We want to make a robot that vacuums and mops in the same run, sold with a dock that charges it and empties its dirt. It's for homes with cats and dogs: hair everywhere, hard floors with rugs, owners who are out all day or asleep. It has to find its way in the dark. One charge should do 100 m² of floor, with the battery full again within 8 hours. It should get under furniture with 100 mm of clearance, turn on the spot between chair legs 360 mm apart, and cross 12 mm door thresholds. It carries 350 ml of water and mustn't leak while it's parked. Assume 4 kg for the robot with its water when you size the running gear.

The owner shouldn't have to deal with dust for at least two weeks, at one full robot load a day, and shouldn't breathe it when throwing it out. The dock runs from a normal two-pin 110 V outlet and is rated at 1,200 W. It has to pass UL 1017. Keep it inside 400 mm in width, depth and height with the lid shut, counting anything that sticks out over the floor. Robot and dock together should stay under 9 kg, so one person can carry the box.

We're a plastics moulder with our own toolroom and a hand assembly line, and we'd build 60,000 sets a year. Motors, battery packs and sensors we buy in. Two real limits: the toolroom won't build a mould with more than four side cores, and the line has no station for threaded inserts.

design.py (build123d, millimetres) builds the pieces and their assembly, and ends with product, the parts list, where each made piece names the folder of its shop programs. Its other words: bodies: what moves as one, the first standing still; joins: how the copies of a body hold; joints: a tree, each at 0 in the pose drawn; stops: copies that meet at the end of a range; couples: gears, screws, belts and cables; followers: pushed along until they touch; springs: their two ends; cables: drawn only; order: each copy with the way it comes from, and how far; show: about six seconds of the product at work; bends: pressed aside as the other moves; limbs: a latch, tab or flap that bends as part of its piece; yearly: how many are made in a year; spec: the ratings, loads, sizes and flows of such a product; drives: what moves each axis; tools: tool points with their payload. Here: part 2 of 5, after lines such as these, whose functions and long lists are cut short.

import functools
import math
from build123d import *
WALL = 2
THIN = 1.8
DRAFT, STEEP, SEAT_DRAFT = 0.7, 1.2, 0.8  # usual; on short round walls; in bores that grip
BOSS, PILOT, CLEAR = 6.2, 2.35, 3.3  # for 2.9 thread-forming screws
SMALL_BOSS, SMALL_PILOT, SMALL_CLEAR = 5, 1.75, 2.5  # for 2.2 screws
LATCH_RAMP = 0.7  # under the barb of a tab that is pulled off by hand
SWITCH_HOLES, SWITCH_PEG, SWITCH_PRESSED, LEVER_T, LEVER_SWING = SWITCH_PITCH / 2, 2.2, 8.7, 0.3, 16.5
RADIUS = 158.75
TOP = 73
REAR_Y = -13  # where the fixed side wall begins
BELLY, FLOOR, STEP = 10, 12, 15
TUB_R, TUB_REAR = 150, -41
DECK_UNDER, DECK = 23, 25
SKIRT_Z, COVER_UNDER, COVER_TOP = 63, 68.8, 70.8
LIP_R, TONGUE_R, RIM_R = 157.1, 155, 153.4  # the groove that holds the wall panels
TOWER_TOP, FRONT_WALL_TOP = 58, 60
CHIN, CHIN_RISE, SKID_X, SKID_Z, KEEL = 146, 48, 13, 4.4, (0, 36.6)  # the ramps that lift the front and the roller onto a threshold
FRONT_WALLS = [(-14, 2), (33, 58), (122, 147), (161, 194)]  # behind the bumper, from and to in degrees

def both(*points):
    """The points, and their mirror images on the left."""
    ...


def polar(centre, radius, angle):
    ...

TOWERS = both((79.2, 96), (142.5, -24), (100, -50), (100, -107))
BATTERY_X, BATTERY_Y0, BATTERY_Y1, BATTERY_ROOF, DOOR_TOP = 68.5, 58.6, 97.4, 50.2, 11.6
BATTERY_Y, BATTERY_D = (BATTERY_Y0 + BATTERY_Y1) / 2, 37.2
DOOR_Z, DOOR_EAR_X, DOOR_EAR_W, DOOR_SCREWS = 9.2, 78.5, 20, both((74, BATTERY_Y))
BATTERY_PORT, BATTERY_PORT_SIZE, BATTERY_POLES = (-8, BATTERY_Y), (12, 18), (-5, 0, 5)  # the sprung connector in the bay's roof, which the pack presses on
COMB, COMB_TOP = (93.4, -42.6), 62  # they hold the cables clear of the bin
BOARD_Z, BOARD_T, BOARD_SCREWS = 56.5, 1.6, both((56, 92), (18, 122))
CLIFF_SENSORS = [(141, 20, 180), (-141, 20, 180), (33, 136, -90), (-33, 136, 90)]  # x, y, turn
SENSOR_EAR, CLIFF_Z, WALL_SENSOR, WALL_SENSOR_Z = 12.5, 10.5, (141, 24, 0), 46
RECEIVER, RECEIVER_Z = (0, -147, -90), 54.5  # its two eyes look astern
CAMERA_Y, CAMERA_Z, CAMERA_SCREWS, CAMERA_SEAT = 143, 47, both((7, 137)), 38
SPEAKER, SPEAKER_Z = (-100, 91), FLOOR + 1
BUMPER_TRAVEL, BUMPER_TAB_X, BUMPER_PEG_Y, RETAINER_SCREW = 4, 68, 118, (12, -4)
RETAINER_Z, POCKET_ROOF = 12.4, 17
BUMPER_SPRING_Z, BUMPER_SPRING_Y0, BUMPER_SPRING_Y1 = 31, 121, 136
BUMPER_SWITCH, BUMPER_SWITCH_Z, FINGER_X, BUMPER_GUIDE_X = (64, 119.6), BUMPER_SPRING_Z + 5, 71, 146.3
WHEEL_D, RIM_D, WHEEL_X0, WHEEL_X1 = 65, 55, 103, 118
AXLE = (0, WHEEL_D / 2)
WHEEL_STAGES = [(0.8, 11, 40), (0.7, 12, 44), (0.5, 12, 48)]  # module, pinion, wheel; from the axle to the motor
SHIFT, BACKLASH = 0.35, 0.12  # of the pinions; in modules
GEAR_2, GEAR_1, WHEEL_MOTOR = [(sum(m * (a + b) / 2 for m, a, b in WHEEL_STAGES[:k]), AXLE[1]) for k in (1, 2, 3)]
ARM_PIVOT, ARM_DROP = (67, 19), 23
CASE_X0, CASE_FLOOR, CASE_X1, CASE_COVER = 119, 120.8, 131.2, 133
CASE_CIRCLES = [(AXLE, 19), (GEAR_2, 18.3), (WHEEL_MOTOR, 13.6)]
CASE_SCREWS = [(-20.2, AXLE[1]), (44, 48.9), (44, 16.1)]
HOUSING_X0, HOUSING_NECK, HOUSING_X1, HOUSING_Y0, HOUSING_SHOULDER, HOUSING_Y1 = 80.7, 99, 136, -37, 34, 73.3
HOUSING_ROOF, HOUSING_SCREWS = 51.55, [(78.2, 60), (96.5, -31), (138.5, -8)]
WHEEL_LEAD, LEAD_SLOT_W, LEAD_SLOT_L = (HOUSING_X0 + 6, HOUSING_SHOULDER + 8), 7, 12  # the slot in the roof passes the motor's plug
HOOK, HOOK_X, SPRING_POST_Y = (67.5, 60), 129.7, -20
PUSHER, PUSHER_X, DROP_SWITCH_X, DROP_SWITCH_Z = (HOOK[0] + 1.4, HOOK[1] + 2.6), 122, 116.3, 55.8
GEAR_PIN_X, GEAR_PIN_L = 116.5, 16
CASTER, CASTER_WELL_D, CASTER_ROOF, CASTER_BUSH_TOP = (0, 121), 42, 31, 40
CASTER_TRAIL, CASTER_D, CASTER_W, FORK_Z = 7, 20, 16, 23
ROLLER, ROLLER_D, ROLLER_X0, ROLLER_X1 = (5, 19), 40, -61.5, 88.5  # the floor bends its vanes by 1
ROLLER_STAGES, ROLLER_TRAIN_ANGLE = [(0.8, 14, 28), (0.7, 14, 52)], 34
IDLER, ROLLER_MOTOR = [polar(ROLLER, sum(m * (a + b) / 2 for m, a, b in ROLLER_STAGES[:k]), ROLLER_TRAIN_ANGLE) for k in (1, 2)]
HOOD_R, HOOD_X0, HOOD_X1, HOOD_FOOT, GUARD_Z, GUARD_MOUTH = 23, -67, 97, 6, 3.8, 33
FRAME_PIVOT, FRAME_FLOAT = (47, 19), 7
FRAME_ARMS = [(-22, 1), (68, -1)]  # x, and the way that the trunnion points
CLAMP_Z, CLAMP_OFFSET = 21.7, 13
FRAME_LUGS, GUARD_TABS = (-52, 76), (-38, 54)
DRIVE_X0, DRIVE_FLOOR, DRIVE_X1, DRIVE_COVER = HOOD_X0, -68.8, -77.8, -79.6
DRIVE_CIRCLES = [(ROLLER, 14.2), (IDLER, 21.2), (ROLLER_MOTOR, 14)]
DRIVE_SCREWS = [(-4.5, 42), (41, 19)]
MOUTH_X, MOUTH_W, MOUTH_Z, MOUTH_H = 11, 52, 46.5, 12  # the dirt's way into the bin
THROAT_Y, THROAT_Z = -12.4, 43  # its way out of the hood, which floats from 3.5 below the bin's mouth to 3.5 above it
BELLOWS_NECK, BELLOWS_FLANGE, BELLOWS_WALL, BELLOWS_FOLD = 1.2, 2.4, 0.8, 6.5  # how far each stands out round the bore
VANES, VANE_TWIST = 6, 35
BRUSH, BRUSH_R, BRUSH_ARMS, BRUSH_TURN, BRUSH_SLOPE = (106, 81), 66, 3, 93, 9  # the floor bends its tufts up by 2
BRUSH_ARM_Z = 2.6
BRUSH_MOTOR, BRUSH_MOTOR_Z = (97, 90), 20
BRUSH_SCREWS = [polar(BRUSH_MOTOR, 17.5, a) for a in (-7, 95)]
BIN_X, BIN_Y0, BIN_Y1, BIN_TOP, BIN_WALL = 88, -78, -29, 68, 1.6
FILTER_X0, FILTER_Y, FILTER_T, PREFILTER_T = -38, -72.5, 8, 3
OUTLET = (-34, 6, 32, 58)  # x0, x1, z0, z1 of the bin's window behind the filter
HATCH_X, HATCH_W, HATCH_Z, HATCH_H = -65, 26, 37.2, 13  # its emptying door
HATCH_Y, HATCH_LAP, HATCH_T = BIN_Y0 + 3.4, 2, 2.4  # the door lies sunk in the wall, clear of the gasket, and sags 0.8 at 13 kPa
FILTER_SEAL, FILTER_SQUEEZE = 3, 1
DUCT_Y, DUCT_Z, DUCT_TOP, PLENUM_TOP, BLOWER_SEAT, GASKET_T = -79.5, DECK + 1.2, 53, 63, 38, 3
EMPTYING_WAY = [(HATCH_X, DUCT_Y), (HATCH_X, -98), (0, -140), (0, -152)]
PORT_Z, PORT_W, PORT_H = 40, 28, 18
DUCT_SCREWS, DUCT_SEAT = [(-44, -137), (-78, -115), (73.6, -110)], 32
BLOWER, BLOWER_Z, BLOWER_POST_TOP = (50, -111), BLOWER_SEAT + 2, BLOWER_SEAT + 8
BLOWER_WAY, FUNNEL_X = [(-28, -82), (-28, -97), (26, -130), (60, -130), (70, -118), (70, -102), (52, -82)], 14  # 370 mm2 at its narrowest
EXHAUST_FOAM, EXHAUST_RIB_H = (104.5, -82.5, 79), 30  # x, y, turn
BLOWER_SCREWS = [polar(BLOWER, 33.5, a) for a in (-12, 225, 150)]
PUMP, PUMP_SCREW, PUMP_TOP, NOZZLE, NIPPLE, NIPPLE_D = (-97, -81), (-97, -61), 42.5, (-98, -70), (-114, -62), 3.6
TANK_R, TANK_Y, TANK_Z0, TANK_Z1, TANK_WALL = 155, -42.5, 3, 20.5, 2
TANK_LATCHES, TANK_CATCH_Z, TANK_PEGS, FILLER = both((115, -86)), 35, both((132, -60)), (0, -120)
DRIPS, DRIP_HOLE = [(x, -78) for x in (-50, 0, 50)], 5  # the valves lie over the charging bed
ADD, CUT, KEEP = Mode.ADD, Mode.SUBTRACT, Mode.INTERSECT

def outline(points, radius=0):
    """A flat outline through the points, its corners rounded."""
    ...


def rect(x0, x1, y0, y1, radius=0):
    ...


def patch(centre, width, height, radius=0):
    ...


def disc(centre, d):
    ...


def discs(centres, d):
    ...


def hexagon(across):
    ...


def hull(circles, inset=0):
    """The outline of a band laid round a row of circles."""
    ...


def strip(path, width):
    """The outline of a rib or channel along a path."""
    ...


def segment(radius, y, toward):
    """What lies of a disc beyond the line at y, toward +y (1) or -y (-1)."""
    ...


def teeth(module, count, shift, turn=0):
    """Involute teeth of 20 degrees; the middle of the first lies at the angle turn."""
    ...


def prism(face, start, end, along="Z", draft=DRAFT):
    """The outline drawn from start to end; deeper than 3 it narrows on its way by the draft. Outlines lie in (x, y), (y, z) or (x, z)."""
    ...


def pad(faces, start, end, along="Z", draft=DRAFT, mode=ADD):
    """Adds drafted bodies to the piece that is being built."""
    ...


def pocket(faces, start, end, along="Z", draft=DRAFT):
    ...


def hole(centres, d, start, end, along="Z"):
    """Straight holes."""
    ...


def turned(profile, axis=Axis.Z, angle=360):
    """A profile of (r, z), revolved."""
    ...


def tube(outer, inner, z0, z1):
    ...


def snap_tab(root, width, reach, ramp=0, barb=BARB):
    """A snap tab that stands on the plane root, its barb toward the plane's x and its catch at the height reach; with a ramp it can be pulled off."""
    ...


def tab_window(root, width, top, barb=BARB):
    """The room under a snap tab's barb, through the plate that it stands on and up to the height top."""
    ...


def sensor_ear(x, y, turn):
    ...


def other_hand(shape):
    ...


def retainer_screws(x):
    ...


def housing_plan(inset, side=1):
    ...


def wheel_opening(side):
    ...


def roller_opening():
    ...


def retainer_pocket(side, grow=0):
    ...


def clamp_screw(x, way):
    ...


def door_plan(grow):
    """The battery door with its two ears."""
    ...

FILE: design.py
def make_chassis():
    tub = lambda inset: prism(segment(TUB_R - inset, TUB_REAR + inset, 1), DECK, BELLY + inset)
    bay = lambda grow: rect(-BATTERY_X - grow, BATTERY_X + grow, BATTERY_Y0 - grow, BATTERY_Y1 + grow, 1 + grow)
    well = lambda grow, rear: (disc(CASTER, CASTER_WELL_D + 2 * grow) + rect(-CASTER_WELL_D / 2 - grow, CASTER_WELL_D / 2 + grow, rear, CASTER[1])).face()
    cups = both(*HOUSING_SCREWS)
    retainers = retainer_screws(BUMPER_TAB_X) + retainer_screws(-BUMPER_TAB_X)
    cliff_ears = [sensor_ear(*sensor) for sensor in CLIFF_SENSORS]
    clamps = [clamp_screw(*arm) for arm in FRAME_ARMS]
    front_towers, rear_towers = TOWERS[:4], TOWERS[4:]
    switch_screw, switch_peg = [(BUMPER_SWITCH[0] + way * SWITCH_HOLES, BUMPER_SWITCH[1]) for way in (-1, 1)]
    ramp = lambda foot, back, on: outline([polar(foot, -back, CHIN_RISE), polar(foot, on, CHIN_RISE),
                                           (polar(foot, on, CHIN_RISE)[0], polar(foot, -back, CHIN_RISE)[1])])
    with BuildPart() as chin:
        pad(ramp((CHIN - 1.1, FLOOR), 0, 5.6), -45, 45, "X", 0)
        Cylinder(TUB_R - 1, 200, mode=KEEP)
    with BuildPart() as pockets:
        pad([retainer_pocket(side, THIN) for side in (1, -1)], FLOOR, POCKET_ROOF + WALL)
        Cylinder(TUB_R - 1, 200, mode=KEEP)
    with BuildPart() as chassis:
        # front tub and rear deck, with the groove for the wall panels
        add(tub(0))
        pad(segment(RADIUS, REAR_Y, -1), DECK_UNDER, DECK + 2, draft=-DRAFT)
        pocket([segment(RIM_R, REAR_Y + 1, -1), (segment(LIP_R, REAR_Y - 1.5, -1) - disc((0, 0), 2 * TONGUE_R)).face()], DECK, DECK + 2)
        add(tub(WALL), mode=CUT)
        add([turned([(TUB_R - WALL, DECK), (TUB_R, DECK), (TUB_R - 0.5, FRONT_WALL_TOP), (TUB_R - WALL + 0.5, FRONT_WALL_TOP)],
                    angle=end - start + 2).rotate(Axis.Z, start - 1)
             & prism(outline([(0, 0), polar((0, 0), 200, start), polar((0, 0), 200, end)]), DECK, SKIRT_Z) for start, end in FRONT_WALLS])
        pad([rect(x - 0.7, x + 0.7, 35, BATTERY_Y0 - 1) for x in (-48, 12, 36)], FLOOR, FLOOR + 8)  # stiffening ribs
        pad([rect(-x, -107, y - 0.7, y + 0.7) for x, y in ((143, -50), (132, -74), (117, -96))], DECK, DECK + 5)
        # the chin, and two skids that carry its slope down to the caster
        add(chin.part)
        pad([rect(side * SKID_X - 1.2, side * SKID_X + 1.2, CHIN - 7, CHIN + 1) for side in (1, -1)], BELLY, SKID_Z)
        pocket(ramp((CHIN, BELLY), 9, 8), -60, 60, "X", 0)
        # a keel ahead of the roller's guard; the sprue is cut off its heel
        add(prism(rect(-1, 1, KEEL[1], BATTERY_Y0), BELLY, SKID_Z)
            & prism(outline([(KEEL[1], BELLY), (KEEL[1], SKID_Z), (KEEL[1] + 19, BELLY)]), -2, 2, "X", 0))
        pad(disc(KEEL, 5), BELLY, SKID_Z)
        # wheel wells
        pocket([housing_plan(-0.6, side) for side in (1, -1)], DECK + 0.1, STEP)
        pad([housing_plan(0, side) for side in (1, -1)], FLOOR, STEP)
        pocket([housing_plan(THIN, side) for side in (1, -1)], FLOOR, STEP)
        pad(discs(cups, 10), FLOOR, STEP)
        # battery bay, caster well, bumper pockets and screw towers, all hollow from below
        pad([bay(THIN)], FLOOR, BATTERY_ROOF + THIN)
        pad(well(THIN, BATTERY_Y1), FLOOR, CASTER_ROOF + WALL)
        add(pockets.part)
        pad(discs(front_towers, 11), FLOOR, TOWER_TOP)
        pad(discs(rear_towers, 10.6), DECK, TOWER_TOP)
        pad([patch((side * (BATTERY_X + DOOR_EAR_X + 2.3) / 2, BATTERY_Y), DOOR_EAR_X - BATTERY_X + 1.3, DOOR_EAR_W + 3.6) for side in (1, -1)], FLOOR, FLOOR + 1.4)
        # bosses
        pad(discs(DOOR_SCREWS, SMALL_BOSS + 0.4) + discs(BRUSH_SCREWS, BOSS), FLOOR, BRUSH_MOTOR_Z)
        pad(discs(cliff_ears, SMALL_BOSS), FLOOR, CLIFF_Z + 8)
        pad(discs(retainers, BOSS), POCKET_ROOF + WALL, DECK + 2)
        pad(discs(BOARD_SCREWS[:2], SMALL_BOSS), BATTERY_ROOF + THIN, BOARD_Z)
        pad(discs(BOARD_SCREWS[2:], SMALL_BOSS + 0.5), CASTER_ROOF + WALL, BOARD_Z)
        pad(discs(CAMERA_SCREWS, SMALL_BOSS), CASTER_ROOF + WALL, CAMERA_SEAT)
        pad(disc(CASTER, 8.4), CASTER_ROOF + WALL, CASTER_BUSH_TOP)
        pad(discs(DUCT_SCREWS, BOSS) + [disc(PUMP_SCREW, SMALL_BOSS)], DECK, DUCT_SEAT)
        pad(discs(BLOWER_SCREWS[:2], SMALL_BOSS + 0.4), DECK, BLOWER_POST_TOP)
        pad(disc(NIPPLE, NIPPLE_D), DECK, DECK + 8)
        pad(disc(NIPPLE, 4.3), DECK_UNDER, TANK_Z1 - 1.5, draft=STEEP)  # it enters the tank's air seat
        pad([patch(c, 7, 2.6) for c in both(COMB)], DECK, COMB_TOP)
        pocket([patch(c, 3, 4) for c in both(COMB)], COMB_TOP, COMB_TOP - 8.5)
        pad([patch((x + math.copysign(1.35, x), y), 2, 14) for x, y in TANK_LATCHES], DECK, TANK_CATCH_Z)
        pad(disc(SPEAKER, 23.2), FLOOR, FLOOR + 3)
        # saddles and rests of the roller frame
        pad([patch((x + way * 6.3, FRAME_PIVOT[0] + side * 3.6), 8, 1.9) for x, way in FRAME_ARMS for side in (1, -1)] + discs(clamps, BOSS), FLOOR, CLAMP_Z)
        pad([patch((x + way * 6.3, FRAME_PIVOT[0]), 2, 6) for x, way in FRAME_ARMS], FLOOR, FRAME_PIVOT[1] - 2.55)
        pad([rect(x - 1, x + 1, -31, -25.2) for x in FRAME_LUGS], FLOOR, ROLLER[1])
        # seats of the bumper's springs and switches
        pad([rect(side * switch_screw[0], side * (BUMPER_TAB_X + 5), BUMPER_SPRING_Y0 - 2.9, BUMPER_SPRING_Y0 + 0.15) for side in (1, -1)]
            + discs(both(switch_screw), SMALL_BOSS + 0.2)
            + [rect(x + side * 3.2, x + side * 5, BUMPER_SPRING_Y0 - 1, BUMPER_SPRING_Y0 + 5) for x in (BUMPER_TAB_X, -BUMPER_TAB_X) for side in (1, -1)],
            POCKET_ROOF + WALL, BUMPER_SWITCH_Z)
        pad([rect(x - 0.8, x + 0.8, BUMPER_SPRING_Y0 - 1, BUMPER_SPRING_Y0 + 5) for x in (BUMPER_TAB_X, -BUMPER_TAB_X)], POCKET_ROOF + WALL,
            BUMPER_SPRING_Z - 3.1)
        pad(discs(both(switch_peg), SWITCH_PEG), BUMPER_SWITCH_Z, BUMPER_SWITCH_Z + 3)
        # the bin's bay: side guides, front rests, and the wall that carries the bellows
        pad([rect(side * BIN_X, side * (BIN_X + THIN), -70, -46) for side in (1, -1)], DECK, DECK + 14)
        pad([rect(x - 0.9, x + 0.9, TUB_REAR + 1, BIN_Y1 - 3) for x in (-70, MOUTH_X, 60)], FLOOR, DECK)
        pad(patch((MOUTH_X, BIN_Y1 + 2.3), MOUTH_W + 16, 2.4), FLOOR, MOUTH_Z + MOUTH_H / 2 + 4)
        pocket(patch((MOUTH_X, BIN_Y1 + 2.3), MOUTH_W + 2.7, 6), MOUTH_Z + MOUTH_H / 2 + 4, MOUTH_Z - MOUTH_H / 2 - 1.2)
        # ribs that lead the exhaust to the right grille, and the pump's cradle
        pad([strip([(88, -103), TOWERS[6]], 2), strip([(92, -79), (110, -58), (144, -45)], 2)], DECK, DECK + EXHAUST_RIB_H)
        pad([patch((PUMP[0], PUMP[1] + y), 10, 1.6) for y in (-9, 9)], DECK, DECK + 1.5)
        # rooms and openings from below
        pocket([bay(0)], BELLY, BATTERY_ROOF)
        pocket(door_plan(0.3), BELLY, DOOR_TOP)
        pocket(well(0, BATTERY_Y1 + THIN), BELLY, CASTER_ROOF)
        pocket([retainer_pocket(side) for side in (1, -1)], BELLY, POCKET_ROOF)
        pocket(discs(front_towers, 7.6), BELLY, TOWER_TOP - WALL)
        pocket(discs(rear_towers, 7.2), DECK_UNDER, TOWER_TOP - WALL)
        pocket(discs(cups, 6.6), BELLY, STEP - WALL)
        pocket([wheel_opening(side) for side in (1, -1)], BELLY, STEP)
        pocket([roller_opening(), disc(BRUSH, 12)] + [patch((0, 0), 8.4, 16.4).moved(Location((x, y), turn)) for x, y, turn in CLIFF_SENSORS], BELLY, FLOOR)
        hole([SPEAKER] + [polar(SPEAKER, 3.6 * n, 60 * k / n) for n in (1, 2) for k in range(6 * n)], 2.3, BELLY, FLOOR)
        hole([SPEAKER], 20.2, SPEAKER_Z, FLOOR + 3)
        hole([SPEAKER], 17.4, FLOOR, SPEAKER_Z)  # room for the cone's stroke
        hole(TOWERS, CLEAR, TOWER_TOP - WALL, TOWER_TOP)
        hole(cups, CLEAR, STEP - WALL, STEP)
        pocket(patch(BATTERY_PORT, *(size + 0.2 for size in BATTERY_PORT_SIZE)), BATTERY_ROOF, BATTERY_ROOF + THIN)
        hole(TANK_PEGS, 4.4, DECK_UNDER, DECK)
        pocket([patch((x - math.copysign(1.15, x), y), 3, 10.6) for x, y in TANK_LATCHES], DECK_UNDER, DECK)
        pocket(disc(CASTER, 4.4), CASTER_BUSH_TOP, CASTER_ROOF)
        pocket(disc(NIPPLE, 1.9), TANK_Z1 - 1.5, DECK + 8)
        # pilot holes
        pocket(discs(retainers, PILOT), POCKET_ROOF, DECK + 2)
        pocket(discs(both(switch_screw), SMALL_PILOT), BUMPER_SWITCH_Z, BUMPER_SWITCH_Z - 9)
        pocket(discs(DOOR_SCREWS, SMALL_PILOT), DOOR_TOP, BRUSH_MOTOR_Z)
        pocket(discs(BRUSH_SCREWS, PILOT), BRUSH_MOTOR_Z, FLOOR - 0.4)
        pocket(discs(clamps, PILOT), CLAMP_Z, FLOOR)
        pocket(discs(DUCT_SCREWS, PILOT) + [disc(PUMP_SCREW, SMALL_PILOT)], DUCT_SEAT, DECK - 1)
        pocket(discs(cliff_ears, SMALL_PILOT), CLIFF_Z + 8, FLOOR)
        pocket(discs(BOARD_SCREWS[:2], SMALL_PILOT), BOARD_Z, BATTERY_ROOF + 0.9)
        pocket(discs(BOARD_SCREWS[2:], SMALL_PILOT), BOARD_Z, BOARD_Z - 15)
        pocket(discs(CAMERA_SCREWS, SMALL_PILOT), CAMERA_SEAT, CASTER_ROOF + 1.2)
        pocket(discs(BLOWER_SCREWS[:2], SMALL_PILOT), BLOWER_POST_TOP, DECK + 3)
    return chassis.part


def countersinks(centres, start, way, along="Z", depth=WALL):
    """For 2.2 countersunk screws, from the face at start inward."""
    plane = Plane.XY if along == "Z" else Plane.YZ
    add([turned([(0, 0), (2.2, 0), (SMALL_CLEAR / 2, way * 0.95), (SMALL_CLEAR / 2, way * depth), (0, way * depth)]).moved(plane.location * Pos(*c, start))
         for c in centres], mode=CUT)


def make_battery_door():
    """Its wide ears bear the pack in a fall of 50 g."""
    with BuildPart() as door:
        pad(door_plan(0), DOOR_Z, DOOR_TOP)
        chamfer(door.faces().sort_by(Axis.Z)[0].edges(), 0.7)
        countersinks(DOOR_SCREWS, DOOR_Z, 1, depth=DOOR_TOP - DOOR_Z)
    return door.part


def make_camera_bracket():
    seat = CAMERA_SEAT + WALL
    with BuildPart() as bracket:
        pad(rect(-12, 12, CAMERA_SCREWS[0][1] - 3.5, CAMERA_Y + 3, 1), CAMERA_SEAT, seat)
        pad([rect(side * 8, side * 11.4, CAMERA_Y - 1.6, CAMERA_Y + 2.8) for side in (1, -1)], seat, seat + 12)
        pocket(rect(-9.6, 9.6, CAMERA_Y - 0.12, CAMERA_Y + 1.32), seat + 12, seat)
        hole(CAMERA_SCREWS, SMALL_CLEAR, CAMERA_SEAT, seat)
    return bracket.part


# ================================================================ wheel modules
def swung(point, angle=ARM_DROP, pivot=ARM_PIVOT):
    """Where a point (y, z) of a wheel arm lies when the wheel hangs out."""
    y, z = point[0] - pivot[0], point[1] - pivot[1]
    return polar(pivot, math.hypot(y, z), math.degrees(math.atan2(z, y)) + angle)


HOOK_PLATE = [(HOOK[0] - 8, AXLE[1] + 12), (HOOK[0] + 0.3, AXLE[1] + 3), (HOOK[0] + 2.8, HOOK[1] - 8), (HOOK[0] + 2.8, HOOK[1] + 2.6),
              (HOOK[0] - 2.8, HOOK[1] + 2.6), (HOOK[0] - 2.8, HOOK[1] - 4)]


DROP_SWITCH = (DROP_SWITCH_X, swung(PUSHER)[0] - SWITCH_PRESSED)  # the arm presses it as the wheel hangs out


def slot_end():
    """The hook's rear edge meets the end of its slot here, at the housing's roof, when the wheel hangs out."""
    (y0, z0), (y1, z1) = swung(HOOK_PLATE[-1]), swung(HOOK_PLATE[-2])
    return y0 + (y1 - y0) * (HOUSING_ROOF + THIN - z0) / (z1 - z0)


@functools.cache
def make_right_wheel_housing():
    roof = HOUSING_ROOF + THIN
    screw, peg = [(DROP_SWITCH[0] + way * SWITCH_HOLES, DROP_SWITCH[1]) for way in (-1, 1)]
    lead_slot = hull([((WHEEL_LEAD[0], WHEEL_LEAD[1] + y), LEAD_SLOT_W / 2) for y in (0, LEAD_SLOT_L - LEAD_SLOT_W)])
    hump = lambda inset: (prism(disc(AXLE, WHEEL_D + 5.6 - 2 * inset), 90, 130, "X", 0)
                          & prism(rect(HOUSING_NECK + inset + 0.5, CASE_X0 + 2.6 - inset, -40, 40), HOUSING_ROOF - 2 * inset, TOP))
    with BuildPart() as housing:
        pad(housing_plan(0), STEP, roof)
        add(hump(0))
        pad(discs(HOUSING_SCREWS, BOSS), STEP, STEP + 9)
        pad(disc((HOOK_X, SPRING_POST_Y), 4), roof, HOOK[1] + 4)  # the spring's post, braced up to where the hook lies
        pad(rect(HOOK_X - 1, HOOK_X + 1, SPRING_POST_Y - 7, SPRING_POST_Y), roof, HOOK[1] - 0.6)
        pad(rect(HOOK_X - 1, HOOK_X + 1, SPRING_POST_Y, SPRING_POST_Y + 8), roof, HOOK[1] - 3.8)
        pocket(housing_plan(THIN), STEP, HOUSING_ROOF)
        add(hump(THIN), mode=CUT)
        pad([disc(screw, SMALL_BOSS), patch(peg, 2.6, 7)], roof, DROP_SWITCH_Z)  # the drop switch's seat
        pad(disc(peg, SWITCH_PEG), DROP_SWITCH_Z, DROP_SWITCH_Z + 3)
        pad(disc(screw, SMALL_BOSS), HOUSING_ROOF, HOUSING_ROOF - 3)
        pocket(disc(screw, SMALL_PILOT), DROP_SWITCH_Z, HOUSING_ROOF - 3)
        pocket([rect(HOOK_X - 2.1, HOOK_X + 2.1, slot_end(), HOOK[0] + 3.3), rect(PUSHER_X - 0.6, HOOK_X, PUSHER[0] - 2.4, HOOK[0] + 3.3),
                lead_slot], HOUSING_ROOF, roof)
        pocket(discs(HOUSING_SCREWS, PILOT), STEP, STEP + 9)
        hole([ARM_PIVOT], 3.96, HOUSING_X0 - 1, HOUSING_X1 + 1, "X")
    return housing.part


def make_left_wheel_housing():
    return other_hand(make_right_wheel_housing())


def motor_screws(centre, half, turn):
    return [polar(centre, half, turn + a) for a in (90, 270)]


PIVOT_BORE, PIVOT_END, PIVOT_LAND = 4.1, HOUSING_X0 + THIN + 0.4, 118  # the bore is straight between these two x, and widens beyond the second to clear the ridges of the pin


@functools.cache
def make_right_wheel_arm(drilled=True):
    """The gear case, which is also the arm. Its pivot is cored small and drilled to size."""
    with BuildPart() as arm:
        pad([hull(CASE_CIRCLES)] + discs(CASE_SCREWS, SMALL_BOSS), CASE_X1, CASE_X0, "X")
        pad(outline(HOOK_PLATE), CASE_X1, HOOK_X - 1.5, "X")
        pad(rect(PUSHER[0], HOOK[0] + 2.8, PUSHER[1] - 5, PUSHER[1]), HOOK_X - 1.5, PUSHER_X, "X")  # it works the drop switch
        pad(discs([GEAR_1, GEAR_2], 4.8), CASE_X0, GEAR_PIN_X - 1.2, "X", STEEP)
        pad(disc(ARM_PIVOT, 8.2), CASE_X1, PIVOT_END, "X", SEAT_DRAFT)
        pad(disc(ARM_PIVOT, 7), CASE_X1, HOUSING_X1 - THIN - 0.4, "X", 2)
        pad(strip([ARM_PIVOT, polar(ARM_PIVOT, 6, 131)], 4), CASE_X1, CASE_X0, "X")
        pad(disc(AXLE, 23), CASE_X0, CASE_X0 - 5, "X", STEEP)
        pocket(hull(CASE_CIRCLES, 1.6), CASE_X1, CASE_FLOOR, "X")
        pocket(disc(AXLE, 19.05), CASE_X0 - 5, CASE_X0, "X", SEAT_DRAFT)  # seat of the 6800 bearing, which gear and wheel shut in
        pocket(disc(AXLE, 16.6), CASE_X0, CASE_FLOOR, "X", 2)
        hole([GEAR_1, GEAR_2], 1.97, GEAR_PIN_X, CASE_FLOOR, "X")  # blind, like those of the cover: the pins are shut in
        hole([WHEEL_MOTOR], 6.6, CASE_X0, CASE_FLOOR, "X")
        hole(motor_screws(WHEEL_MOTOR, 8.5, 0), 2.8, CASE_X0, CASE_FLOOR, "X")
        hole([HOOK], 2.4, HOOK_X - 1.5, CASE_X1, "X")
        pocket(discs(CASE_SCREWS, SMALL_PILOT), CASE_X1, CASE_X0 + 2, "X")
        pocket(disc(ARM_PIVOT, PIVOT_BORE), PIVOT_LAND, HOUSING_X1, "X", -SEAT_DRAFT)
        if drilled:
            hole([ARM_PIVOT], PIVOT_BORE, PIVOT_END, PIVOT_LAND, "X")
        else:
            pocket(disc(ARM_PIVOT, PIVOT_BORE - 0.2), PIVOT_END, PIVOT_LAND, "X", 0.55)
    return arm.part


def make_left_wheel_arm(drilled=True):
    return other_hand(make_right_wheel_arm(drilled))


@functools.cache
def make_right_arm_cover():
    with BuildPart() as cover:
        pad([hull(CASE_CIRCLES)] + discs(CASE_SCREWS, SMALL_BOSS + 0.4), CASE_X1, CASE_COVER, "X")
        pad(discs([GEAR_1, GEAR_2], 5), CASE_COVER, CASE_COVER + 0.5, "X")
        hole([AXLE], 6.3, CASE_X1, CASE_COVER, "X")
        hole([GEAR_1, GEAR_2], 2, CASE_X1, GEAR_PIN_X + GEAR_PIN_L + 0.1, "X")
        countersinks(CASE_SCREWS, CASE_COVER, -1, "X")
    return cover.part


def make_left_arm_cover():
    return other_hand(make_right_arm_cover())


def pinion(stage):
    """A pinion's teeth, one of them toward -x, where its wheel lies."""
    return teeth(stage[0], stage[1], SHIFT, 180)


def gear_wheel(stage):
    """A wheel's teeth, a gap toward +x, where its pinion lies."""
    return teeth(stage[0], stage[2], -SHIFT, 180 / stage[2])


def ring(outer, inner):
    return (disc((0, 0), outer) - disc((0, 0), inner)).face()


# the gears are drawn along z from the case's floor
def make_wheel_pinion():
    with BuildPart() as gear:
        pad(pinion(WHEEL_STAGES[2]), 1.2, 5.3, draft=0)
        hole([(0, 0)], 1.92, 0, 6)  # on the shaft's knurl
    return gear.part


def make_first_wheel_gear():
    with BuildPart() as gear:
        pad(disc((0, 0), 5), 0.2, 2.4)
        pad(gear_wheel(WHEEL_STAGES[2]), 2.4, 5.4)
        pad(pinion(WHEEL_STAGES[1]), 5.4, 10.2, draft=0)
        hole([(0, 0)], 2.12, 0, 11)
    return gear.part


def make_second_wheel_gear():
    with BuildPart() as gear:
        pad(pinion(WHEEL_STAGES[0]), 0.2, 5.9, draft=0)
        pad(gear_wheel(WHEEL_STAGES[1]), 5.9, 9.7, draft=0)
        pad(disc((0, 0), 5), 9.7, 10.2)
        pocket(ring(24, 7), 9.7, 8.1)
        hole([(0, 0)], 2.12, 0, 11)
    return gear.part


HUB_HEX, HUB_END = 7.5, -13.3


def make_wheel_output_gear():
    seat = CASE_X0 - CASE_FLOOR
    with BuildPart() as gear:
        pad(gear_wheel(WHEEL_STAGES[0]), 0.4, 5.4, draft=0)
        pocket(ring(25, 9), 5.4, 2.6)
        pad(disc((0, 0), 12.4), 0.4, seat)
        pad(disc((0, 0), 10.03), seat, seat - 4.9, draft=0)  # seat of the 6800 bearing
        pad(hexagon(HUB_HEX), seat - 4.9, HUB_END)
        pad(disc((0, 0), 6.1), 5.4, CASE_COVER - CASE_FLOOR - 0.2)
        pocket(disc((0, 0), 3.4), CASE_COVER - CASE_FLOOR, -3.5)
        pocket(disc((0, 0), PILOT), HUB_END, -3.5)
    return gear.part


def make_wheel():
    """Drawn along z from the case's floor, like the gears."""
    z0, z1, web = WHEEL_X0 - CASE_FLOOR, WHEEL_X1 - CASE_FLOOR, HUB_END - 0.2
    with BuildPart() as wheel:
        pad(disc((0, 0), RIM_D), z1, z0, draft=STEEP)
        pocket(disc((0, 0), RIM_D - 2 * WALL), z1, web, draft=STEEP)
        pocket(disc((0, 0), RIM_D - 2 * WALL - 0.6), z0, web - WALL, draft=STEEP)
        pad(disc((0, 0), 12.4), web, CASE_X0 - CASE_FLOOR - 5, draft=STEEP)
        pad([strip([polar((0, 0), r, 60 * k) for r in (5.5, RIM_D / 2 - 1.5)], 1.3) for k in range(6)], web, web + 3, draft=STEEP)
        pocket(hexagon(HUB_HEX + 0.15), CASE_X0 - CASE_FLOOR - 5, web)
        hole([(0, 0)], CLEAR, z0, z1)
    return wheel.part


def make_tyre():
    z0, z1, lugs = WHEEL_X0 - CASE_FLOOR, WHEEL_X1 - CASE_FLOOR, 20
    groove = lambda turn: [patch((WHEEL_D / 2, 0), 3.6, 3.4).rotate(Axis.Z, turn + 360 * k / lugs) for k in range(lugs)]
    with BuildPart() as tyre:
        pad(disc((0, 0), WHEEL_D), z0, z1, draft=0)
        pocket(disc((0, 0), RIM_D), z1, z0, draft=STEEP)
        pocket(groove(0), z0, z0 + 7.5)
        pocket(groove(180 / lugs), z1, z1 - 7.5)
    return tyre.part


# ================================================================ caster
def make_caster_fork():
    cheek = CASTER_W / 2 + 0.3
    with BuildPart() as fork:
        pad(disc((0, 0), CASTER_WELL_D - 4), FORK_Z, FORK_Z + WALL)
        pad(disc((0, 0), 8.4), FORK_Z + WALL, CASTER_ROOF - 0.1)
        pad([rect(side * (cheek - 0.15), side * (cheek + 2.7), -CASTER_TRAIL - 4.5, 0, 1) for side in (1, -1)], FORK_Z, CASTER_D / 2 - 4)
        hole([(0, 0)], 3.95, FORK_Z, CASTER_ROOF)
        hole([(-CASTER_TRAIL, CASTER_D / 2)], 2.46, -12, 12, "X")
    return fork.part


def make_caster_roller():
    r, half = CASTER_D / 2, CASTER_W / 2
    with BuildPart() as roller:
        with BuildSketch(Plane.XZ):
            with BuildLine():
                ThreePointArc((r - 2, -half), (r, 0), (r - 2, half))
                Polyline((r - 2, half), (r - 3.8, half), (r - 4, 1.2), (3.2, 1.2), (3, half), (1.42, half), (1.33, 0))
                Polyline((1.33, 0), (1.42, -half), (3, -half), (3.2, -1.2), (r - 4, -1.2), (r - 3.8, -half), (r - 2, -half))
            make_face()
        revolve(axis=Axis.Z)
    return roller.part


STEM_D, STEM_HEAD, STEM_GROOVE, STEM_L = 4, (7, 1.5), CASTER_BUSH_TOP - FORK_Z + 0.1, 20


def make_caster_stem():
    r = STEM_D / 2
    with BuildPart() as stem:
        add(turned([(0, -STEM_HEAD[1]), (STEM_HEAD[0] / 2, -STEM_HEAD[1]), (STEM_HEAD[0] / 2, 0), (r, 0), (r, STEM_L - 0.4), (r - 0.4, STEM_L), (0, STEM_L)]))
        add(tube(5, 3.2, STEM_GROOVE, STEM_GROOVE + 0.65), mode=CUT)  # for a DIN 6799 clip
    return stem.part


# ================================================================ roller unit
def hood(inset, x0, x1):
    """The hood over the roller: half round on top of a drafted skirt."""
    y, z, r = *ROLLER, HOOD_R - inset
    lean = (z - HOOD_FOOT) * math.tan(math.radians(DRAFT)) * (1 if inset else -1)
    section = Face(Wire([Edge.make_three_point_arc((y + r, z), (y, z + r), (y - r, z)),
                         *Wire.make_polygon([(y - r, z), (y - r - lean, HOOD_FOOT), (y + r + lean, HOOD_FOOT), (y + r, z)], close=False).edges()]))
    slant = math.tan(math.radians(DRAFT))
    ends = [(0, HOOD_FOOT), (slant * 45, HOOD_FOOT + 45)] if inset else [(slant * (z - HOOD_FOOT), HOOD_FOOT), (0, z), (slant * 30, z + 30)]
    side = outline([(x1 - back, h) for back, h in ends] + [(x0 + back * bool(inset), h) for back, h in ends[::-1][::len(ends) - 1]])
    return (prism(section, x0 - 1, x1 + 1, "X", 0) & prism(side, -40, 40, "Y", 0)).solid()


def mouth_rim(grow, z=MOUTH_Z):
    return patch((MOUTH_X, z), MOUTH_W + 2 * grow, MOUTH_H + 2 * grow, 2 + grow)


def throat_window():
    return prism(mouth_rim(BELLOWS_NECK, THROAT_Z), THROAT_Y - 0.5, THROAT_Y + WALL + 0.3, "Y", 0)


HOOD_REAR = ROLLER[0] - HOOD_R
GUARD_REACH = ROLLER[1] + WALL + 0.05 - HOOD_FOOT
GUARD_LIP = [(0, 0), (-2.6, 0), (-2.6, -0.8), (3.4, -3.4), (3.6, -2.8), (0, -0.9)]
CAP_X0, CAP_X1, CAP_W = ROLLER_X1 + 1.2, HOOD_X1 - 2.2, 12


def guard_tabs():
    return [Plane((x, ROLLER[0] + side * (HOOD_R + 1.2), HOOD_FOOT), x_dir=(0, -side, 0), z_dir=(0, 0, 1)) for x in GUARD_TABS for side in (1, -1)]


def make_roller_frame():
    y, z = ROLLER
    duct_top, duct_half = THROAT_Z + MOUTH_H / 2 + BELLOWS_FLANGE + 0.4 + WALL, MOUTH_W / 2 + BELLOWS_FLANGE + 0.8 + WALL
    with BuildPart() as frame:
        add(hood(0, HOOD_X0, HOOD_X1))
        pad(rect(MOUTH_X - duct_half, MOUTH_X + duct_half, THROAT_Y - 0.3, y - 1), z, duct_top)
        for end in (z + 5, z - 5):  # arms to the pivot, and the lug that carries the gear case in front
            pad([rect(x - 1.8, x + 1.8, y + HOOD_R - 1.5, FRAME_PIVOT[0] + 4) for x, _ in FRAME_ARMS]
                + [rect(HOOD_X0 - 1, HOOD_X0 + 2.6, y + HOOD_R - 1.5, DRIVE_SCREWS[1][0])], z, end)
        for centre, x, way, length in [(FRAME_PIVOT, x, way, 8.3) for x, way in FRAME_ARMS] + [(DRIVE_SCREWS[1], HOOD_X0, 1, 8)]:  # trunnions and a screw boss, chamfered
            pad(disc(centre, 5), x, x + way * length, "X", 0)
            pad(disc(centre, 5), x + way * length, x + way * (length + 1.1), "X", 45)
        pad(rect(HOOD_X0 - 1, HOOD_X0 + 8, DRIVE_SCREWS[0][0] - 2.5, DRIVE_SCREWS[0][0] + 2.5), z + 15, DRIVE_SCREWS[0][1] + 2.5)
        pad([rect(x - 3, x + 3, HOOD_REAR - 9.5, HOOD_REAR + 1) for x in FRAME_LUGS], z, z + WALL)  # they rest on the chassis
        pad([patch((x, y + side * HOOD_R), 10, 2.1) for x in GUARD_TABS for side in (1, -1)], z, z + WALL)  # ledges for the guard's tabs
        split(bisect_by=Plane.YZ.offset(HOOD_X0))
        add(hood(WALL, HOOD_X0 + WALL, CAP_X0 + 0.4), mode=CUT)
        pocket(rect(MOUTH_X - duct_half + WALL, MOUTH_X + duct_half - WALL, THROAT_Y - 0.3 + WALL, y - 1 - WALL), z, duct_top - WALL)
        add(throat_window(), mode=CUT)
        pocket(rect(CAP_X0 - 1, CAP_X1 + 0.5, y - CAP_W / 2 - 0.25, y + CAP_W / 2 + 0.25), HOOD_FOOT, z + CAP_W / 2 + 0.1)  # the bearing cap's pocket
        pocket([rect(CAP_X0 + 2.2, CAP_X1 + 0.5, y + side * (CAP_W / 2 + 2), y + side * (HOOD_R - 4.5)) for side in (1, -1)], HOOD_FOOT, z + 9)  # coring beside it
        pocket(rect(CAP_X0 + 2.2, CAP_X1 + 0.2, y - 18.5, y + 18.5), z + HOOD_R, z + 11)
        pocket(disc(ROLLER, 25.6), HOOD_X0 - 1, HOOD_X0 + 3, "X", 0)  # notch for the gear case's bearing boss
        pocket(rect(HOOD_X0 - 1, HOOD_X0 + 3, y - 12.95, y + 12.95), HOOD_FOOT, z)
        pocket(discs(DRIVE_SCREWS, SMALL_PILOT), HOOD_X0 - 0.2, HOOD_X0 + 7, "X")
    return frame.part


def make_roller_guard():
    y = ROLLER[0]
    with BuildPart() as guard:
        pad(rect(HOOD_X0 + 0.4, HOOD_X1, y - HOOD_R - 3.6, y + HOOD_R + 3.6, 2), GUARD_Z, HOOD_FOOT)
        chamfer(guard.faces().sort_by(Axis.Z)[0].edges(), 1)
        pocket(rect(ROLLER_X0 - 1, ROLLER_X1 + 0.5, y - GUARD_MOUTH / 2, y + GUARD_MOUTH / 2, 1.5), GUARD_Z, HOOD_FOOT)
        pad(rect(CAP_X0 + 1.6, CAP_X1 - 1.6, y - 4, y + 4), HOOD_FOOT, ROLLER[1] - CAP_W / 2 - 0.1)  # holds the bearing cap up
        add([tab_window(root, 8, 0) for root in guard_tabs()], mode=CUT)
        add([snap_tab(root, 8, GUARD_REACH, LATCH_RAMP) for root in guard_tabs()])
    return guard.part


def make_guard_lip():
    """A rubber blade behind the roller that skims the floor."""
    with BuildPart() as lip:
        pad(outline(GUARD_LIP), 0, ROLLER_X1 - ROLLER_X0, "X", 0)
    return lip.part


DRIVE_EARS = [hull([(polar(screw, 5, turn), 3.4), (screw, 2.8)]) for screw, turn in zip(DRIVE_SCREWS, (-35, 155))]


def make_roller_gear_case():
    with BuildPart() as case:
        pad([hull(DRIVE_CIRCLES)] + DRIVE_EARS, DRIVE_X1, DRIVE_X0, "X")
        pad(disc(ROLLER, 25), DRIVE_X0, DRIVE_FLOOR + 6.2, "X", STEEP)
        pocket(hull(DRIVE_CIRCLES, 1.6), DRIVE_X1, DRIVE_FLOOR, "X")
        pocket(disc(ROLLER, 21.05), DRIVE_FLOOR, DRIVE_FLOOR + 5, "X", SEAT_DRAFT)  # seat of the 6801 bearing
        pocket(disc(ROLLER, 18), DRIVE_FLOOR + 5, DRIVE_FLOOR + 7, "X", 2)
        hole([IDLER], 1.97, DRIVE_FLOOR, DRIVE_X0, "X")
        hole([ROLLER_MOTOR], 10.1, DRIVE_FLOOR, DRIVE_X0, "X")
        hole(motor_screws(ROLLER_MOTOR, 8, ROLLER_TRAIN_ANGLE), 2.8, DRIVE_FLOOR, DRIVE_X0, "X")
        pocket(discs(DRIVE_SCREWS, SMALL_CLEAR + 0.25), DRIVE_X1, DRIVE_X0, "X")
    return case.part


def make_roller_gear_cover():
    with BuildPart() as cover:
        pad([hull(DRIVE_CIRCLES)] + DRIVE_EARS, DRIVE_X1, DRIVE_COVER, "X")
        pad(discs([IDLER, ROLLER_MOTOR], 6), DRIVE_COVER, DRIVE_COVER - 0.6, "X")
        hole([IDLER], 2, DRIVE_X1 - 1.4, DRIVE_X1, "X")  # blind: the pin is shut in between this and the frame
        hole([ROLLER_MOTOR], 3.2, DRIVE_X1 - 1.5, DRIVE_X1, "X")
        countersinks(DRIVE_SCREWS, DRIVE_COVER, 1, "X")
    return cover.part


def make_roller_pinion():
    with BuildPart() as gear:
        pad(pinion(ROLLER_STAGES[1]), 4.4, 8.5, draft=0)
        hole([(0, 0)], 2.22, 4, 9)  # on the shaft's knurl
    return gear.part


def make_roller_idler():
    with BuildPart() as gear:
        pad(pinion(ROLLER_STAGES[0]), 0.2, 4.9, draft=0)
        pad(gear_wheel(ROLLER_STAGES[1]), 4.9, 8.4, draft=0)
        pad(disc((0, 0), 5), 8.4, 8.8)
        pocket(ring(29, 8), 8.4, 6.9)
        hole([(0, 0)], 2.12, 0, 9)
    return gear.part


PEG, PEG_L, PEG_TAPER = 6.6, 6.5, 5  # the roller's square end, tapered so that the roller swings out of the hood


def make_roller_output_gear():
    with BuildPart() as gear:
        pad(gear_wheel(ROLLER_STAGES[0]), 0.5, 4.5, draft=0)
        pad(disc((0, 0), 14.4), 0.5, 0)
        pad(disc((0, 0), 12.03), 0, -5.6, draft=0)  # seat of the 6801 bearing
        pocket(patch((0, 0), PEG, PEG), -5.6, 2.4)
    return gear.part


# the roller's pieces are drawn along z from its driven end
ROLLER_L, CORE_D, SLEEVE_D = ROLLER_X1 - ROLLER_X0, 24, 27.5


def roller_blank():
    return prism(disc((0, 0), CORE_D), ROLLER_L, 0, draft=0.55).fuse(prism(patch((0, 0), PEG, PEG), 0, -PEG_L, draft=PEG_TAPER))


def make_roller_core():
    with BuildPart() as core:
        add(roller_blank())
        pocket(disc((0, 0), CORE_D - 2 * THIN), ROLLER_L, WALL, draft=0.55)
        pocket(disc((0, 0), 3), WALL, THIN - PEG_L)
    return core.part


def make_roller_sleeve():
    """Rubber vanes in a chevron, which lead the dirt to the middle."""
    half, tip = ROLLER_L / 2, ROLLER_D / 2
    edges = []
    for k in range(VANES):
        root, top = [[polar((0, 0), r, 360 * k / VANES + side * math.degrees(w / r)) for side in (-1, 1)] for r, w in ((SLEEVE_D / 2, 1.1), (tip, 0.6))]
        onward = polar((0, 0), SLEEVE_D / 2, 360 * (k + 1) / VANES - math.degrees(2.2 / SLEEVE_D))
        edges += [*Wire.make_polygon([root[0], top[0], top[1], root[1]], close=False).edges(),
                  Edge.make_three_point_arc(root[1], polar((0, 0), SLEEVE_D / 2, 360 * (k + 0.5) / VANES), onward)]
    with BuildPart() as sleeve:
        side = Solid.extrude_linear_with_rotation(Face(Wire(edges)), (0, 0, 0), (0, 0, half), VANE_TWIST)
        add([side.moved(Pos(0, 0, half)), side.mirror(Plane.XY).moved(Pos(0, 0, half))])
        pocket(disc((0, 0), CORE_D), ROLLER_L, 0, draft=0.55)
    return sleeve.part


def make_roller_plug():
    bore = CORE_D - 2 * THIN
    with BuildPart() as plug:
        pad(disc((0, 0), bore - 0.06), ROLLER_L, ROLLER_L - 8, draft=SEAT_DRAFT)  # cemented in
        pocket(ring(bore - 3.2, 6.4), ROLLER_L - 8, ROLLER_L - WALL, draft=2)
        pad(disc((0, 0), 5.2), ROLLER_L, ROLLER_L + 1.1)
        hole([(0, 0)], 2.96, ROLLER_L - 8, ROLLER_L + 2)
    return plug.part


def make_bearing_cap():
    with BuildPart() as cap:
        pad(patch((0, 0), CAP_W, CAP_W, 2), CAP_X0 - ROLLER_X0, CAP_X1 - ROLLER_X0)
        hole([(0, 0)], 6.96, CAP_X0 - ROLLER_X0, ROLLER_L + 4.6)  # seat of the 683 bearing
        hole([(0, 0)], 5.6, ROLLER_L + 4.6, ROLLER_L + 5.4)
    return cap.part


def make_pivot_clamp():
    with BuildPart() as clamp:
        pad(rect(-10, 3.6, -4.5, 4.5, 2), 0, WALL)
        hole([(0, 0)], CLEAR, 0, WALL)
    return clamp.part


BELLOWS_LIP = BIN_Y1 - 0.65  # the bin presses it back
BELLOWS_FROM, BELLOWS_TO = BIN_Y1 + 4.8, THROAT_Y - 1.3  # the fold's ends: 11 apart at rest, 15 at most, with 16 of rubber between them
BELLOWS_BANDS = [(BELLOWS_LIP, BIN_Y1 + 1, 3, MOUTH_Z), (BIN_Y1 + 1, BIN_Y1 + 3.6, BELLOWS_NECK, MOUTH_Z), (BIN_Y1 + 3.6, BELLOWS_FROM, BELLOWS_FLANGE, MOUTH_Z),
                 (BELLOWS_TO, THROAT_Y - 0.1, BELLOWS_FLANGE, THROAT_Z), (THROAT_Y - 0.1, THROAT_Y + WALL + 0.1, BELLOWS_NECK, THROAT_Z),
                 (THROAT_Y + WALL + 0.1, THROAT_Y + WALL + 1.3, BELLOWS_FLANGE, THROAT_Z)]  # y0, y1, width of the rim, height of the middle


def mouth_loft(stations):
    return Solid.make_loft([mouth_rim(grow, z).moved(Plane.XZ.offset(-y).location).outer_wire() for y, grow, z in stations], ruled=True)


def bellows_fold(grow):
    return [(BELLOWS_FROM, grow, MOUTH_Z), ((BELLOWS_FROM + BELLOWS_TO) / 2, BELLOWS_FOLD - 0.7 + grow, (MOUTH_Z + THROAT_Z) / 2), (BELLOWS_TO, grow, THROAT_Z)]


def bellows_room():
    return mouth_loft([(BELLOWS_LIP, 0, MOUTH_Z), *bellows_fold(0), (BELLOWS_BANDS[-1][1], 0, THROAT_Z)])

def make_bellows():
    """One end is buttoned into the roller's hood, the other lies in the wall of the bin's bay; the fold between them follows the float."""
    with BuildPart() as bellows:
        for y0, y1, grow, z in BELLOWS_BANDS:
            pad(mouth_rim(grow, z), y0, y1, "Y")
        add(mouth_loft(bellows_fold(1.5 * BELLOWS_WALL)))
        add(bellows_room(), mode=CUT)
    return bellows.part


# ================================================================ side brush
def tuft_places():
    """Each tuft's root, its z along the bristles."""
    return [Rot(0, 0, 360 * k / BRUSH_ARMS) * Location((20, 0, 6), (0, 90 + BRUSH_SLOPE, 0)) for k in range(BRUSH_ARMS)]


def tuft_root():
    return Solid.make_cone(1.6, 1.4, 9)


def make_brush_hub():
    with BuildPart() as hub:
        add(turned([(0, 3.4), (9, 3.4), (12, 6), (12, 8.6), (10.2, 8.6), (10.2, 6.6), (8.4, 5.2), (4.7, 5.2), (4.5, 13), (0, 13)]))
        arms = [strip([polar((0, 0), r, 360 * k / BRUSH_ARMS) for r in (10.5, 28)], 5.4) for k in range(BRUSH_ARMS)]
        pad(arms, 6, 8.4)
        pad(arms, 6, BRUSH_ARM_Z)
        pocket(hexagon(5.04), 13, 5.2)
        add([tuft_root().moved(place) for place in tuft_places()], mode=CUT)
    return hub.part


def make_tuft():
    length = (BRUSH_R - 20) / math.cos(math.radians(BRUSH_SLOPE))
    with BuildPart() as tuft:
        add(tuft_root())
        with BuildSketch(Plane.XY.offset(9)):
            Ellipse(1.1, 1.08, rotation=90)
        with BuildSketch(Plane.XY.offset(length / 2)):
            Ellipse(2.6, 1.1, rotation=90)
        with BuildSketch(Plane.XY.offset(length)):
            Ellipse(3.3, 0.8, rotation=90)
        loft(ruled=True)
    return tuft.part


# ================================================================ bin, air and water
BIN_PLAN = lambda inset: rect(-BIN_X + inset, BIN_X - inset, BIN_Y0 + inset, BIN_Y1 - inset, 2.6 - inset)
BIN_MID = (BIN_Y0 + BIN_Y1) / 2
FLAP_NUB, BIN_TAB_L = 5, 12  # above its window; of the lid


def flap_nubs(x, z, width, height):
    return [(x + side * (width / 2 - 4), z + height / 2 + FLAP_NUB) for side in (1, -1)]


def hatch_recess(grow):
    return rect(HATCH_X - HATCH_W / 2 - HATCH_LAP - grow, HATCH_X + HATCH_W / 2 + HATCH_LAP + grow, HATCH_Z - HATCH_H / 2 - HATCH_LAP - grow,
                HATCH_Z + HATCH_H / 2 + FLAP_NUB + 2.3 + grow, 1.5)


def bin_windows(side):
    """The openings of the bin's front (1) or rear (-1) wall."""
    window = lambda x, z, width, height: [patch((x, z), width, height, 2), *discs(flap_nubs(x, z, width, height), 2.4)]
    if side > 0:
        return [prism(face, BIN_Y1 + 0.5, BIN_Y1 - 2.5, "Y") for face in window(MOUTH_X, MOUTH_Z, MOUTH_W, MOUTH_H)]
    return [prism(rect(*OUTLET, 3), BIN_Y0 - 0.5, BIN_Y0 + 2.5, "Y"), prism(hatch_recess(0.7), BIN_Y0 - 0.5, HATCH_Y, "Y"),
            *(prism(face, HATCH_Y, HATCH_Y + 2.5, "Y") for face in window(HATCH_X, HATCH_Z, HATCH_W, HATCH_H))]


def make_bin():
    floor = DECK + BIN_WALL
    slot = FILTER_Y + FILTER_T + PREFILTER_T
    with BuildPart() as dust_bin:
        pad(BIN_PLAN(0), BIN_TOP, DECK)
        chamfer(dust_bin.faces().sort_by(Axis.Z)[0].edges(), 1)  # it leads the bin in past gasket and bellows
        pad([rect(side * (BIN_X - 1), side * (BIN_X + 1.1), BIN_MID - 7, BIN_MID + 7) for side in (1, -1)], BIN_TOP, BIN_TOP - BIN_TAB_L)  # ledges for the lid's tabs
        pocket(BIN_PLAN(BIN_WALL), BIN_TOP, floor)
        pad(rect(FILTER_X0 - 2.1, FILTER_X0 + 0.3, BIN_Y0 + 1, slot + 1), floor, BIN_TOP)  # walls that hold the filter
        pad([rect(x0, x1, slot - 0.3, slot + 1.8) for x0, x1 in ((FILTER_X0 - 1, FILTER_X0 + 4), (BIN_X - 6, BIN_X - 1))]
            + [rect(x - 1.1, x + 1.1, BIN_Y0 + 1, FILTER_Y + 0.3) for x in (BIN_X - 8,)] + [rect(FILTER_X0 - 1, FILTER_X0 + 2.5, BIN_Y0 + 1, FILTER_Y + 0.3)],
            floor, BIN_TOP)
        niche = hatch_recess(0.7 + BIN_WALL + 0.2).bounding_box()
        pad(rect(niche.min.X, niche.max.X, BIN_Y0 + 1, HATCH_Y + BIN_WALL + 0.25), floor, niche.max.Y)  # the wall steps in behind the emptying door
        add(bin_windows(1) + bin_windows(-1), mode=CUT)
    return dust_bin.part


def bin_lid_tabs():
    return [Plane((side * (BIN_X + 1.25), BIN_MID, BIN_TOP), x_dir=(-side, 0, 0), z_dir=(0, 0, -1)) for side in (1, -1)]


def make_bin_lid():
    grips = [(side * 22, BIN_Y1 - 17) for side in (1, -1)]
    with BuildPart() as lid:
        pad((BIN_PLAN(-1.35) - BIN_PLAN(-0.15)).face(), BIN_TOP, BIN_TOP - 3)  # skirt round the rim; suction draws the lid down on it
        pocket(rect(-BIN_X - 3, BIN_X + 3, BIN_MID - 8, BIN_MID + 8), BIN_TOP, BIN_TOP - 3)
        pad(rect(-BIN_X - 3, BIN_X + 3, BIN_Y0 - 1.35, BIN_Y1 + 1.35, 2.6), BIN_TOP, BIN_TOP + WALL)
        pad([patch((side * 60, BIN_MID), 1.6, 24) for side in (1, -1)], BIN_TOP + WALL, TOP - WALL - 0.2)  # the top panel holds the bin down on these
        pad([patch(c, 19, 21, 5) for c in grips], BIN_TOP, BIN_TOP - 9)  # finger wells
        pocket([patch(c, 15.6, 17.6, 3.3) for c in grips], BIN_TOP + WALL, BIN_TOP - 7.3)
        add([tab_window(root, 10, 0) for root in bin_lid_tabs()], mode=CUT)
        add([snap_tab(root, 10, BIN_TAB_L + 0.1) for root in bin_lid_tabs()])
    return lid.part


def flap(width, height, lap=1.5, plate=0):
    """A silicone flap on z = 0 over a window about the origin, hung by two barbed nubs; a plate stiffens it below its hinge."""
    nub = turned([(0, 0), (1.25, 0), (1.25, -BIN_WALL), (1.7, -BIN_WALL), (1.7, -BIN_WALL - 0.3), (1, -BIN_WALL - 1.1), (0, -BIN_WALL - 1.1)])
    with BuildPart() as door:
        pad(rect(-width / 2 - lap, width / 2 + lap, -height / 2 - lap, height / 2 + FLAP_NUB + 2.3, 1.5), 0, 0.8)
        if plate:
            pad(rect(-width / 2 - lap, width / 2 + lap, -height / 2 - lap, height / 2 + 1.5, 1.5), 0.8, plate)
        add([nub.moved(Pos(*point)) for point in flap_nubs(0, 0, width, height)])
    return door.part


def make_inlet_flap():
    return flap(MOUTH_W, MOUTH_H)


def make_emptying_door():
    return flap(HATCH_W, HATCH_H, HATCH_LAP, HATCH_T)


FILTER_BOX = (FILTER_X0 + 0.3, BIN_X - BIN_WALL - 0.5, DECK + BIN_WALL, BIN_TOP)


def filter_rim(grow):
    """The filter's room in the bin, from the front."""
    x0, x1, z0, z1 = FILTER_BOX
    flare = (z1 - z0) * math.tan(math.radians(DRAFT))
    return outline([(x0 - grow, z0 - grow), (x1 + grow, z0 - grow), (x1 + flare + grow, z1 + grow), (x0 - flare - grow, z1 + grow)])


def make_filter():
    x0, _, z0, z1 = FILTER_BOX
    frame = FILTER_SEAL - FILTER_SQUEEZE + 2
    with BuildPart() as cartridge:
        pad(filter_rim(FILTER_SQUEEZE - FILTER_SEAL), FILTER_Y + 0.3, FILTER_Y + FILTER_T, "Y", 0)
        pleats = [x0 + 5 + 5 * k for k in range(23)]
        pocket([rect(x, x + 1.6, z0 + frame, z1 - frame) for x in pleats], FILTER_Y, FILTER_Y + FILTER_T - 1, "Y", 0)
        pocket([rect(x + 2.5, x + 4.1, z0 + frame, z1 - frame) for x in pleats], FILTER_Y + 1.3, FILTER_Y + FILTER_T, "Y", 0)
    return cartridge.part


def make_filter_seal():
    """The foam strip round the filter's frame; the bin's floor, walls and lid squeeze it by a third."""
    with BuildPart() as seal:
        pad((filter_rim(FILTER_SQUEEZE) - filter_rim(FILTER_SQUEEZE - FILTER_SEAL)).face(), FILTER_Y + 1.3, FILTER_Y + FILTER_T - 1, "Y", 0)
    return seal.part


def make_prefilter():
    with BuildPart() as foam:
        pad(rect(*FILTER_BOX, 1), 0, PREFILTER_T)
    return foam.part


PORT_Y, HATCH_SILL = EMPTYING_WAY[-1][1], DECK + 3.1


def duct_plans(inset, mouth):
    """The emptying channel, the plenum behind the filter, and the way under the blower; the first two begin at y = mouth."""
    plan = outline(BLOWER_WAY)
    return [strip([(HATCH_X, mouth), *EMPTYING_WAY[1:-1], (0, PORT_Y + inset)], 36 - 2 * inset),
            rect(OUTLET[0] - 3 + inset, OUTLET[1] + 3 - inset, mouth, -96 + inset),
            Face(plan.outer_wire().offset_2d(-inset, kind=Kind.INTERSECTION)) if inset else plan]


def duct_rooms(inset):
    """The duct's rooms, the way being a tall funnel until it meets the blower; with an inset, their insides, open toward the bin and the port."""
    plans = duct_plans(inset, DUCT_Y + 2 * inset)
    plans.append((plans[2] & rect(-100, FUNNEL_X - inset, -200, 0)).face())
    rooms = [prism(plan, DUCT_Z, top - inset) for plan, top in zip(plans, (DUCT_TOP, PLENUM_TOP, BLOWER_SEAT, DUCT_TOP))]
    return rooms + [prism(patch((0, PORT_Y), PORT_W, 8), DUCT_Z, PORT_Z + PORT_H / 2)] * bool(inset)


def make_duct_floor():
    """Welded under the duct; its sills complete the faces that the gaskets lie on."""
    with BuildPart() as floor:
        pad(duct_plans(THIN + 0.1, DUCT_Y), DUCT_Z, DUCT_Z + 1.2)  # tongue of the seam
        pocket(duct_plans(THIN + 1.3, DUCT_Y - 1.6), DUCT_Z, DUCT_Z + 1.2)
        pad(duct_plans(0, DUCT_Y), DECK, DUCT_Z)
        pad(rect(HATCH_X - 16.1, HATCH_X + 16.1, DUCT_Y - 1.6, DUCT_Y), DUCT_Z, HATCH_SILL)
        pad(rect(OUTLET[0] - 1, OUTLET[1] + 1, DUCT_Y - 1.4, DUCT_Y), DUCT_Z + 1.2, OUTLET[2])
        pad(rect(0.1 - PORT_W / 2, PORT_W / 2 - 0.1, PORT_Y, PORT_Y + THIN + 0.4), DUCT_Z, PORT_Z - PORT_H / 2)
    return floor.part


def make_air_duct():
    receiver = sensor_ear(*RECEIVER)
    with BuildPart() as duct:
        add(duct_rooms(0))
        pad(discs(DUCT_SCREWS, 10), DUCT_Z, DUCT_SEAT + WALL)
        pad(disc(BLOWER_SCREWS[2], SMALL_BOSS), BLOWER_SEAT, BLOWER_POST_TOP)
        pad(disc(receiver, SMALL_BOSS), DUCT_TOP, RECEIVER_Z + 8)
        add(duct_rooms(THIN), mode=CUT)
        pocket(discs(DUCT_SCREWS, 6.8), DUCT_Z, DUCT_SEAT)
        hole(DUCT_SCREWS, CLEAR, DUCT_SEAT, DUCT_SEAT + WALL)
        hole([BLOWER], 24, BLOWER_SEAT - THIN, BLOWER_SEAT)
        pocket(disc(BLOWER_SCREWS[2], SMALL_PILOT), BLOWER_POST_TOP, BLOWER_SEAT)
        pocket(disc(receiver, SMALL_PILOT), RECEIVER_Z + 8, DUCT_TOP)
    return duct.part


def make_bin_gasket():
    with BuildPart() as gasket:
        pad(outline([(HATCH_X - 20, DECK), (OUTLET[1] + 5, DECK), (OUTLET[1] + 5, PLENUM_TOP), (OUTLET[0] - 5, PLENUM_TOP), (OUTLET[0] - 5, DUCT_TOP + 1.5),
                     (HATCH_X - 20, DUCT_TOP + 1.5)], 1), 0, GASKET_T)
        pocket([rect(*OUTLET, 3), rect(HATCH_X - 15.5, HATCH_X + 15.5, HATCH_SILL, DUCT_TOP - THIN, 1.5)], 0, GASKET_T)
    return gasket.part


def make_port_gasket():
    with BuildPart() as gasket:
        pad(patch((0, PORT_Z), PORT_W + 6.4, PORT_H + 6.4, 5), 0, GASKET_T)
        pocket(patch((0, PORT_Z), PORT_W, PORT_H, 2.5), 0, GASKET_T)
    return gasket.part


def make_blower_seal():
    with BuildPart() as seal:
        pad(ring(36, 25), 0, GASKET_T)
    return seal.part


def make_exhaust_foam():
    with BuildPart() as foam:
        pad(patch((0, 0), 37, EXHAUST_RIB_H, 1), 0, 5, draft=0)
    return foam.part


TANK_PLAN = lambda inset: segment(TANK_R - inset, TANK_Y - inset, -1)


def make_tank():
    with BuildPart() as tank:
        pad(TANK_PLAN(0), TANK_Z1, TANK_Z0)
        pocket(TANK_PLAN(TANK_WALL), TANK_Z1, TANK_Z0 + TANK_WALL)
        pad([rect(x - 0.7, x + 0.7, -115, -65) for x in (-75, -25, 25, 75)], TANK_Z0 + TANK_WALL, TANK_Z1)  # baffles
        hole(DRIPS, DRIP_HOLE, TANK_Z0, TANK_Z0 + TANK_WALL)
    return tank.part


TANK_TOP = TANK_Z1 + TANK_WALL
PLUG_SEAT = TANK_TOP - 1.3


def tank_latches():
    return [Plane((x, y, TANK_TOP), x_dir=(math.copysign(1, x), 0, 0), z_dir=(0, 0, 1)) for x, y in TANK_LATCHES]
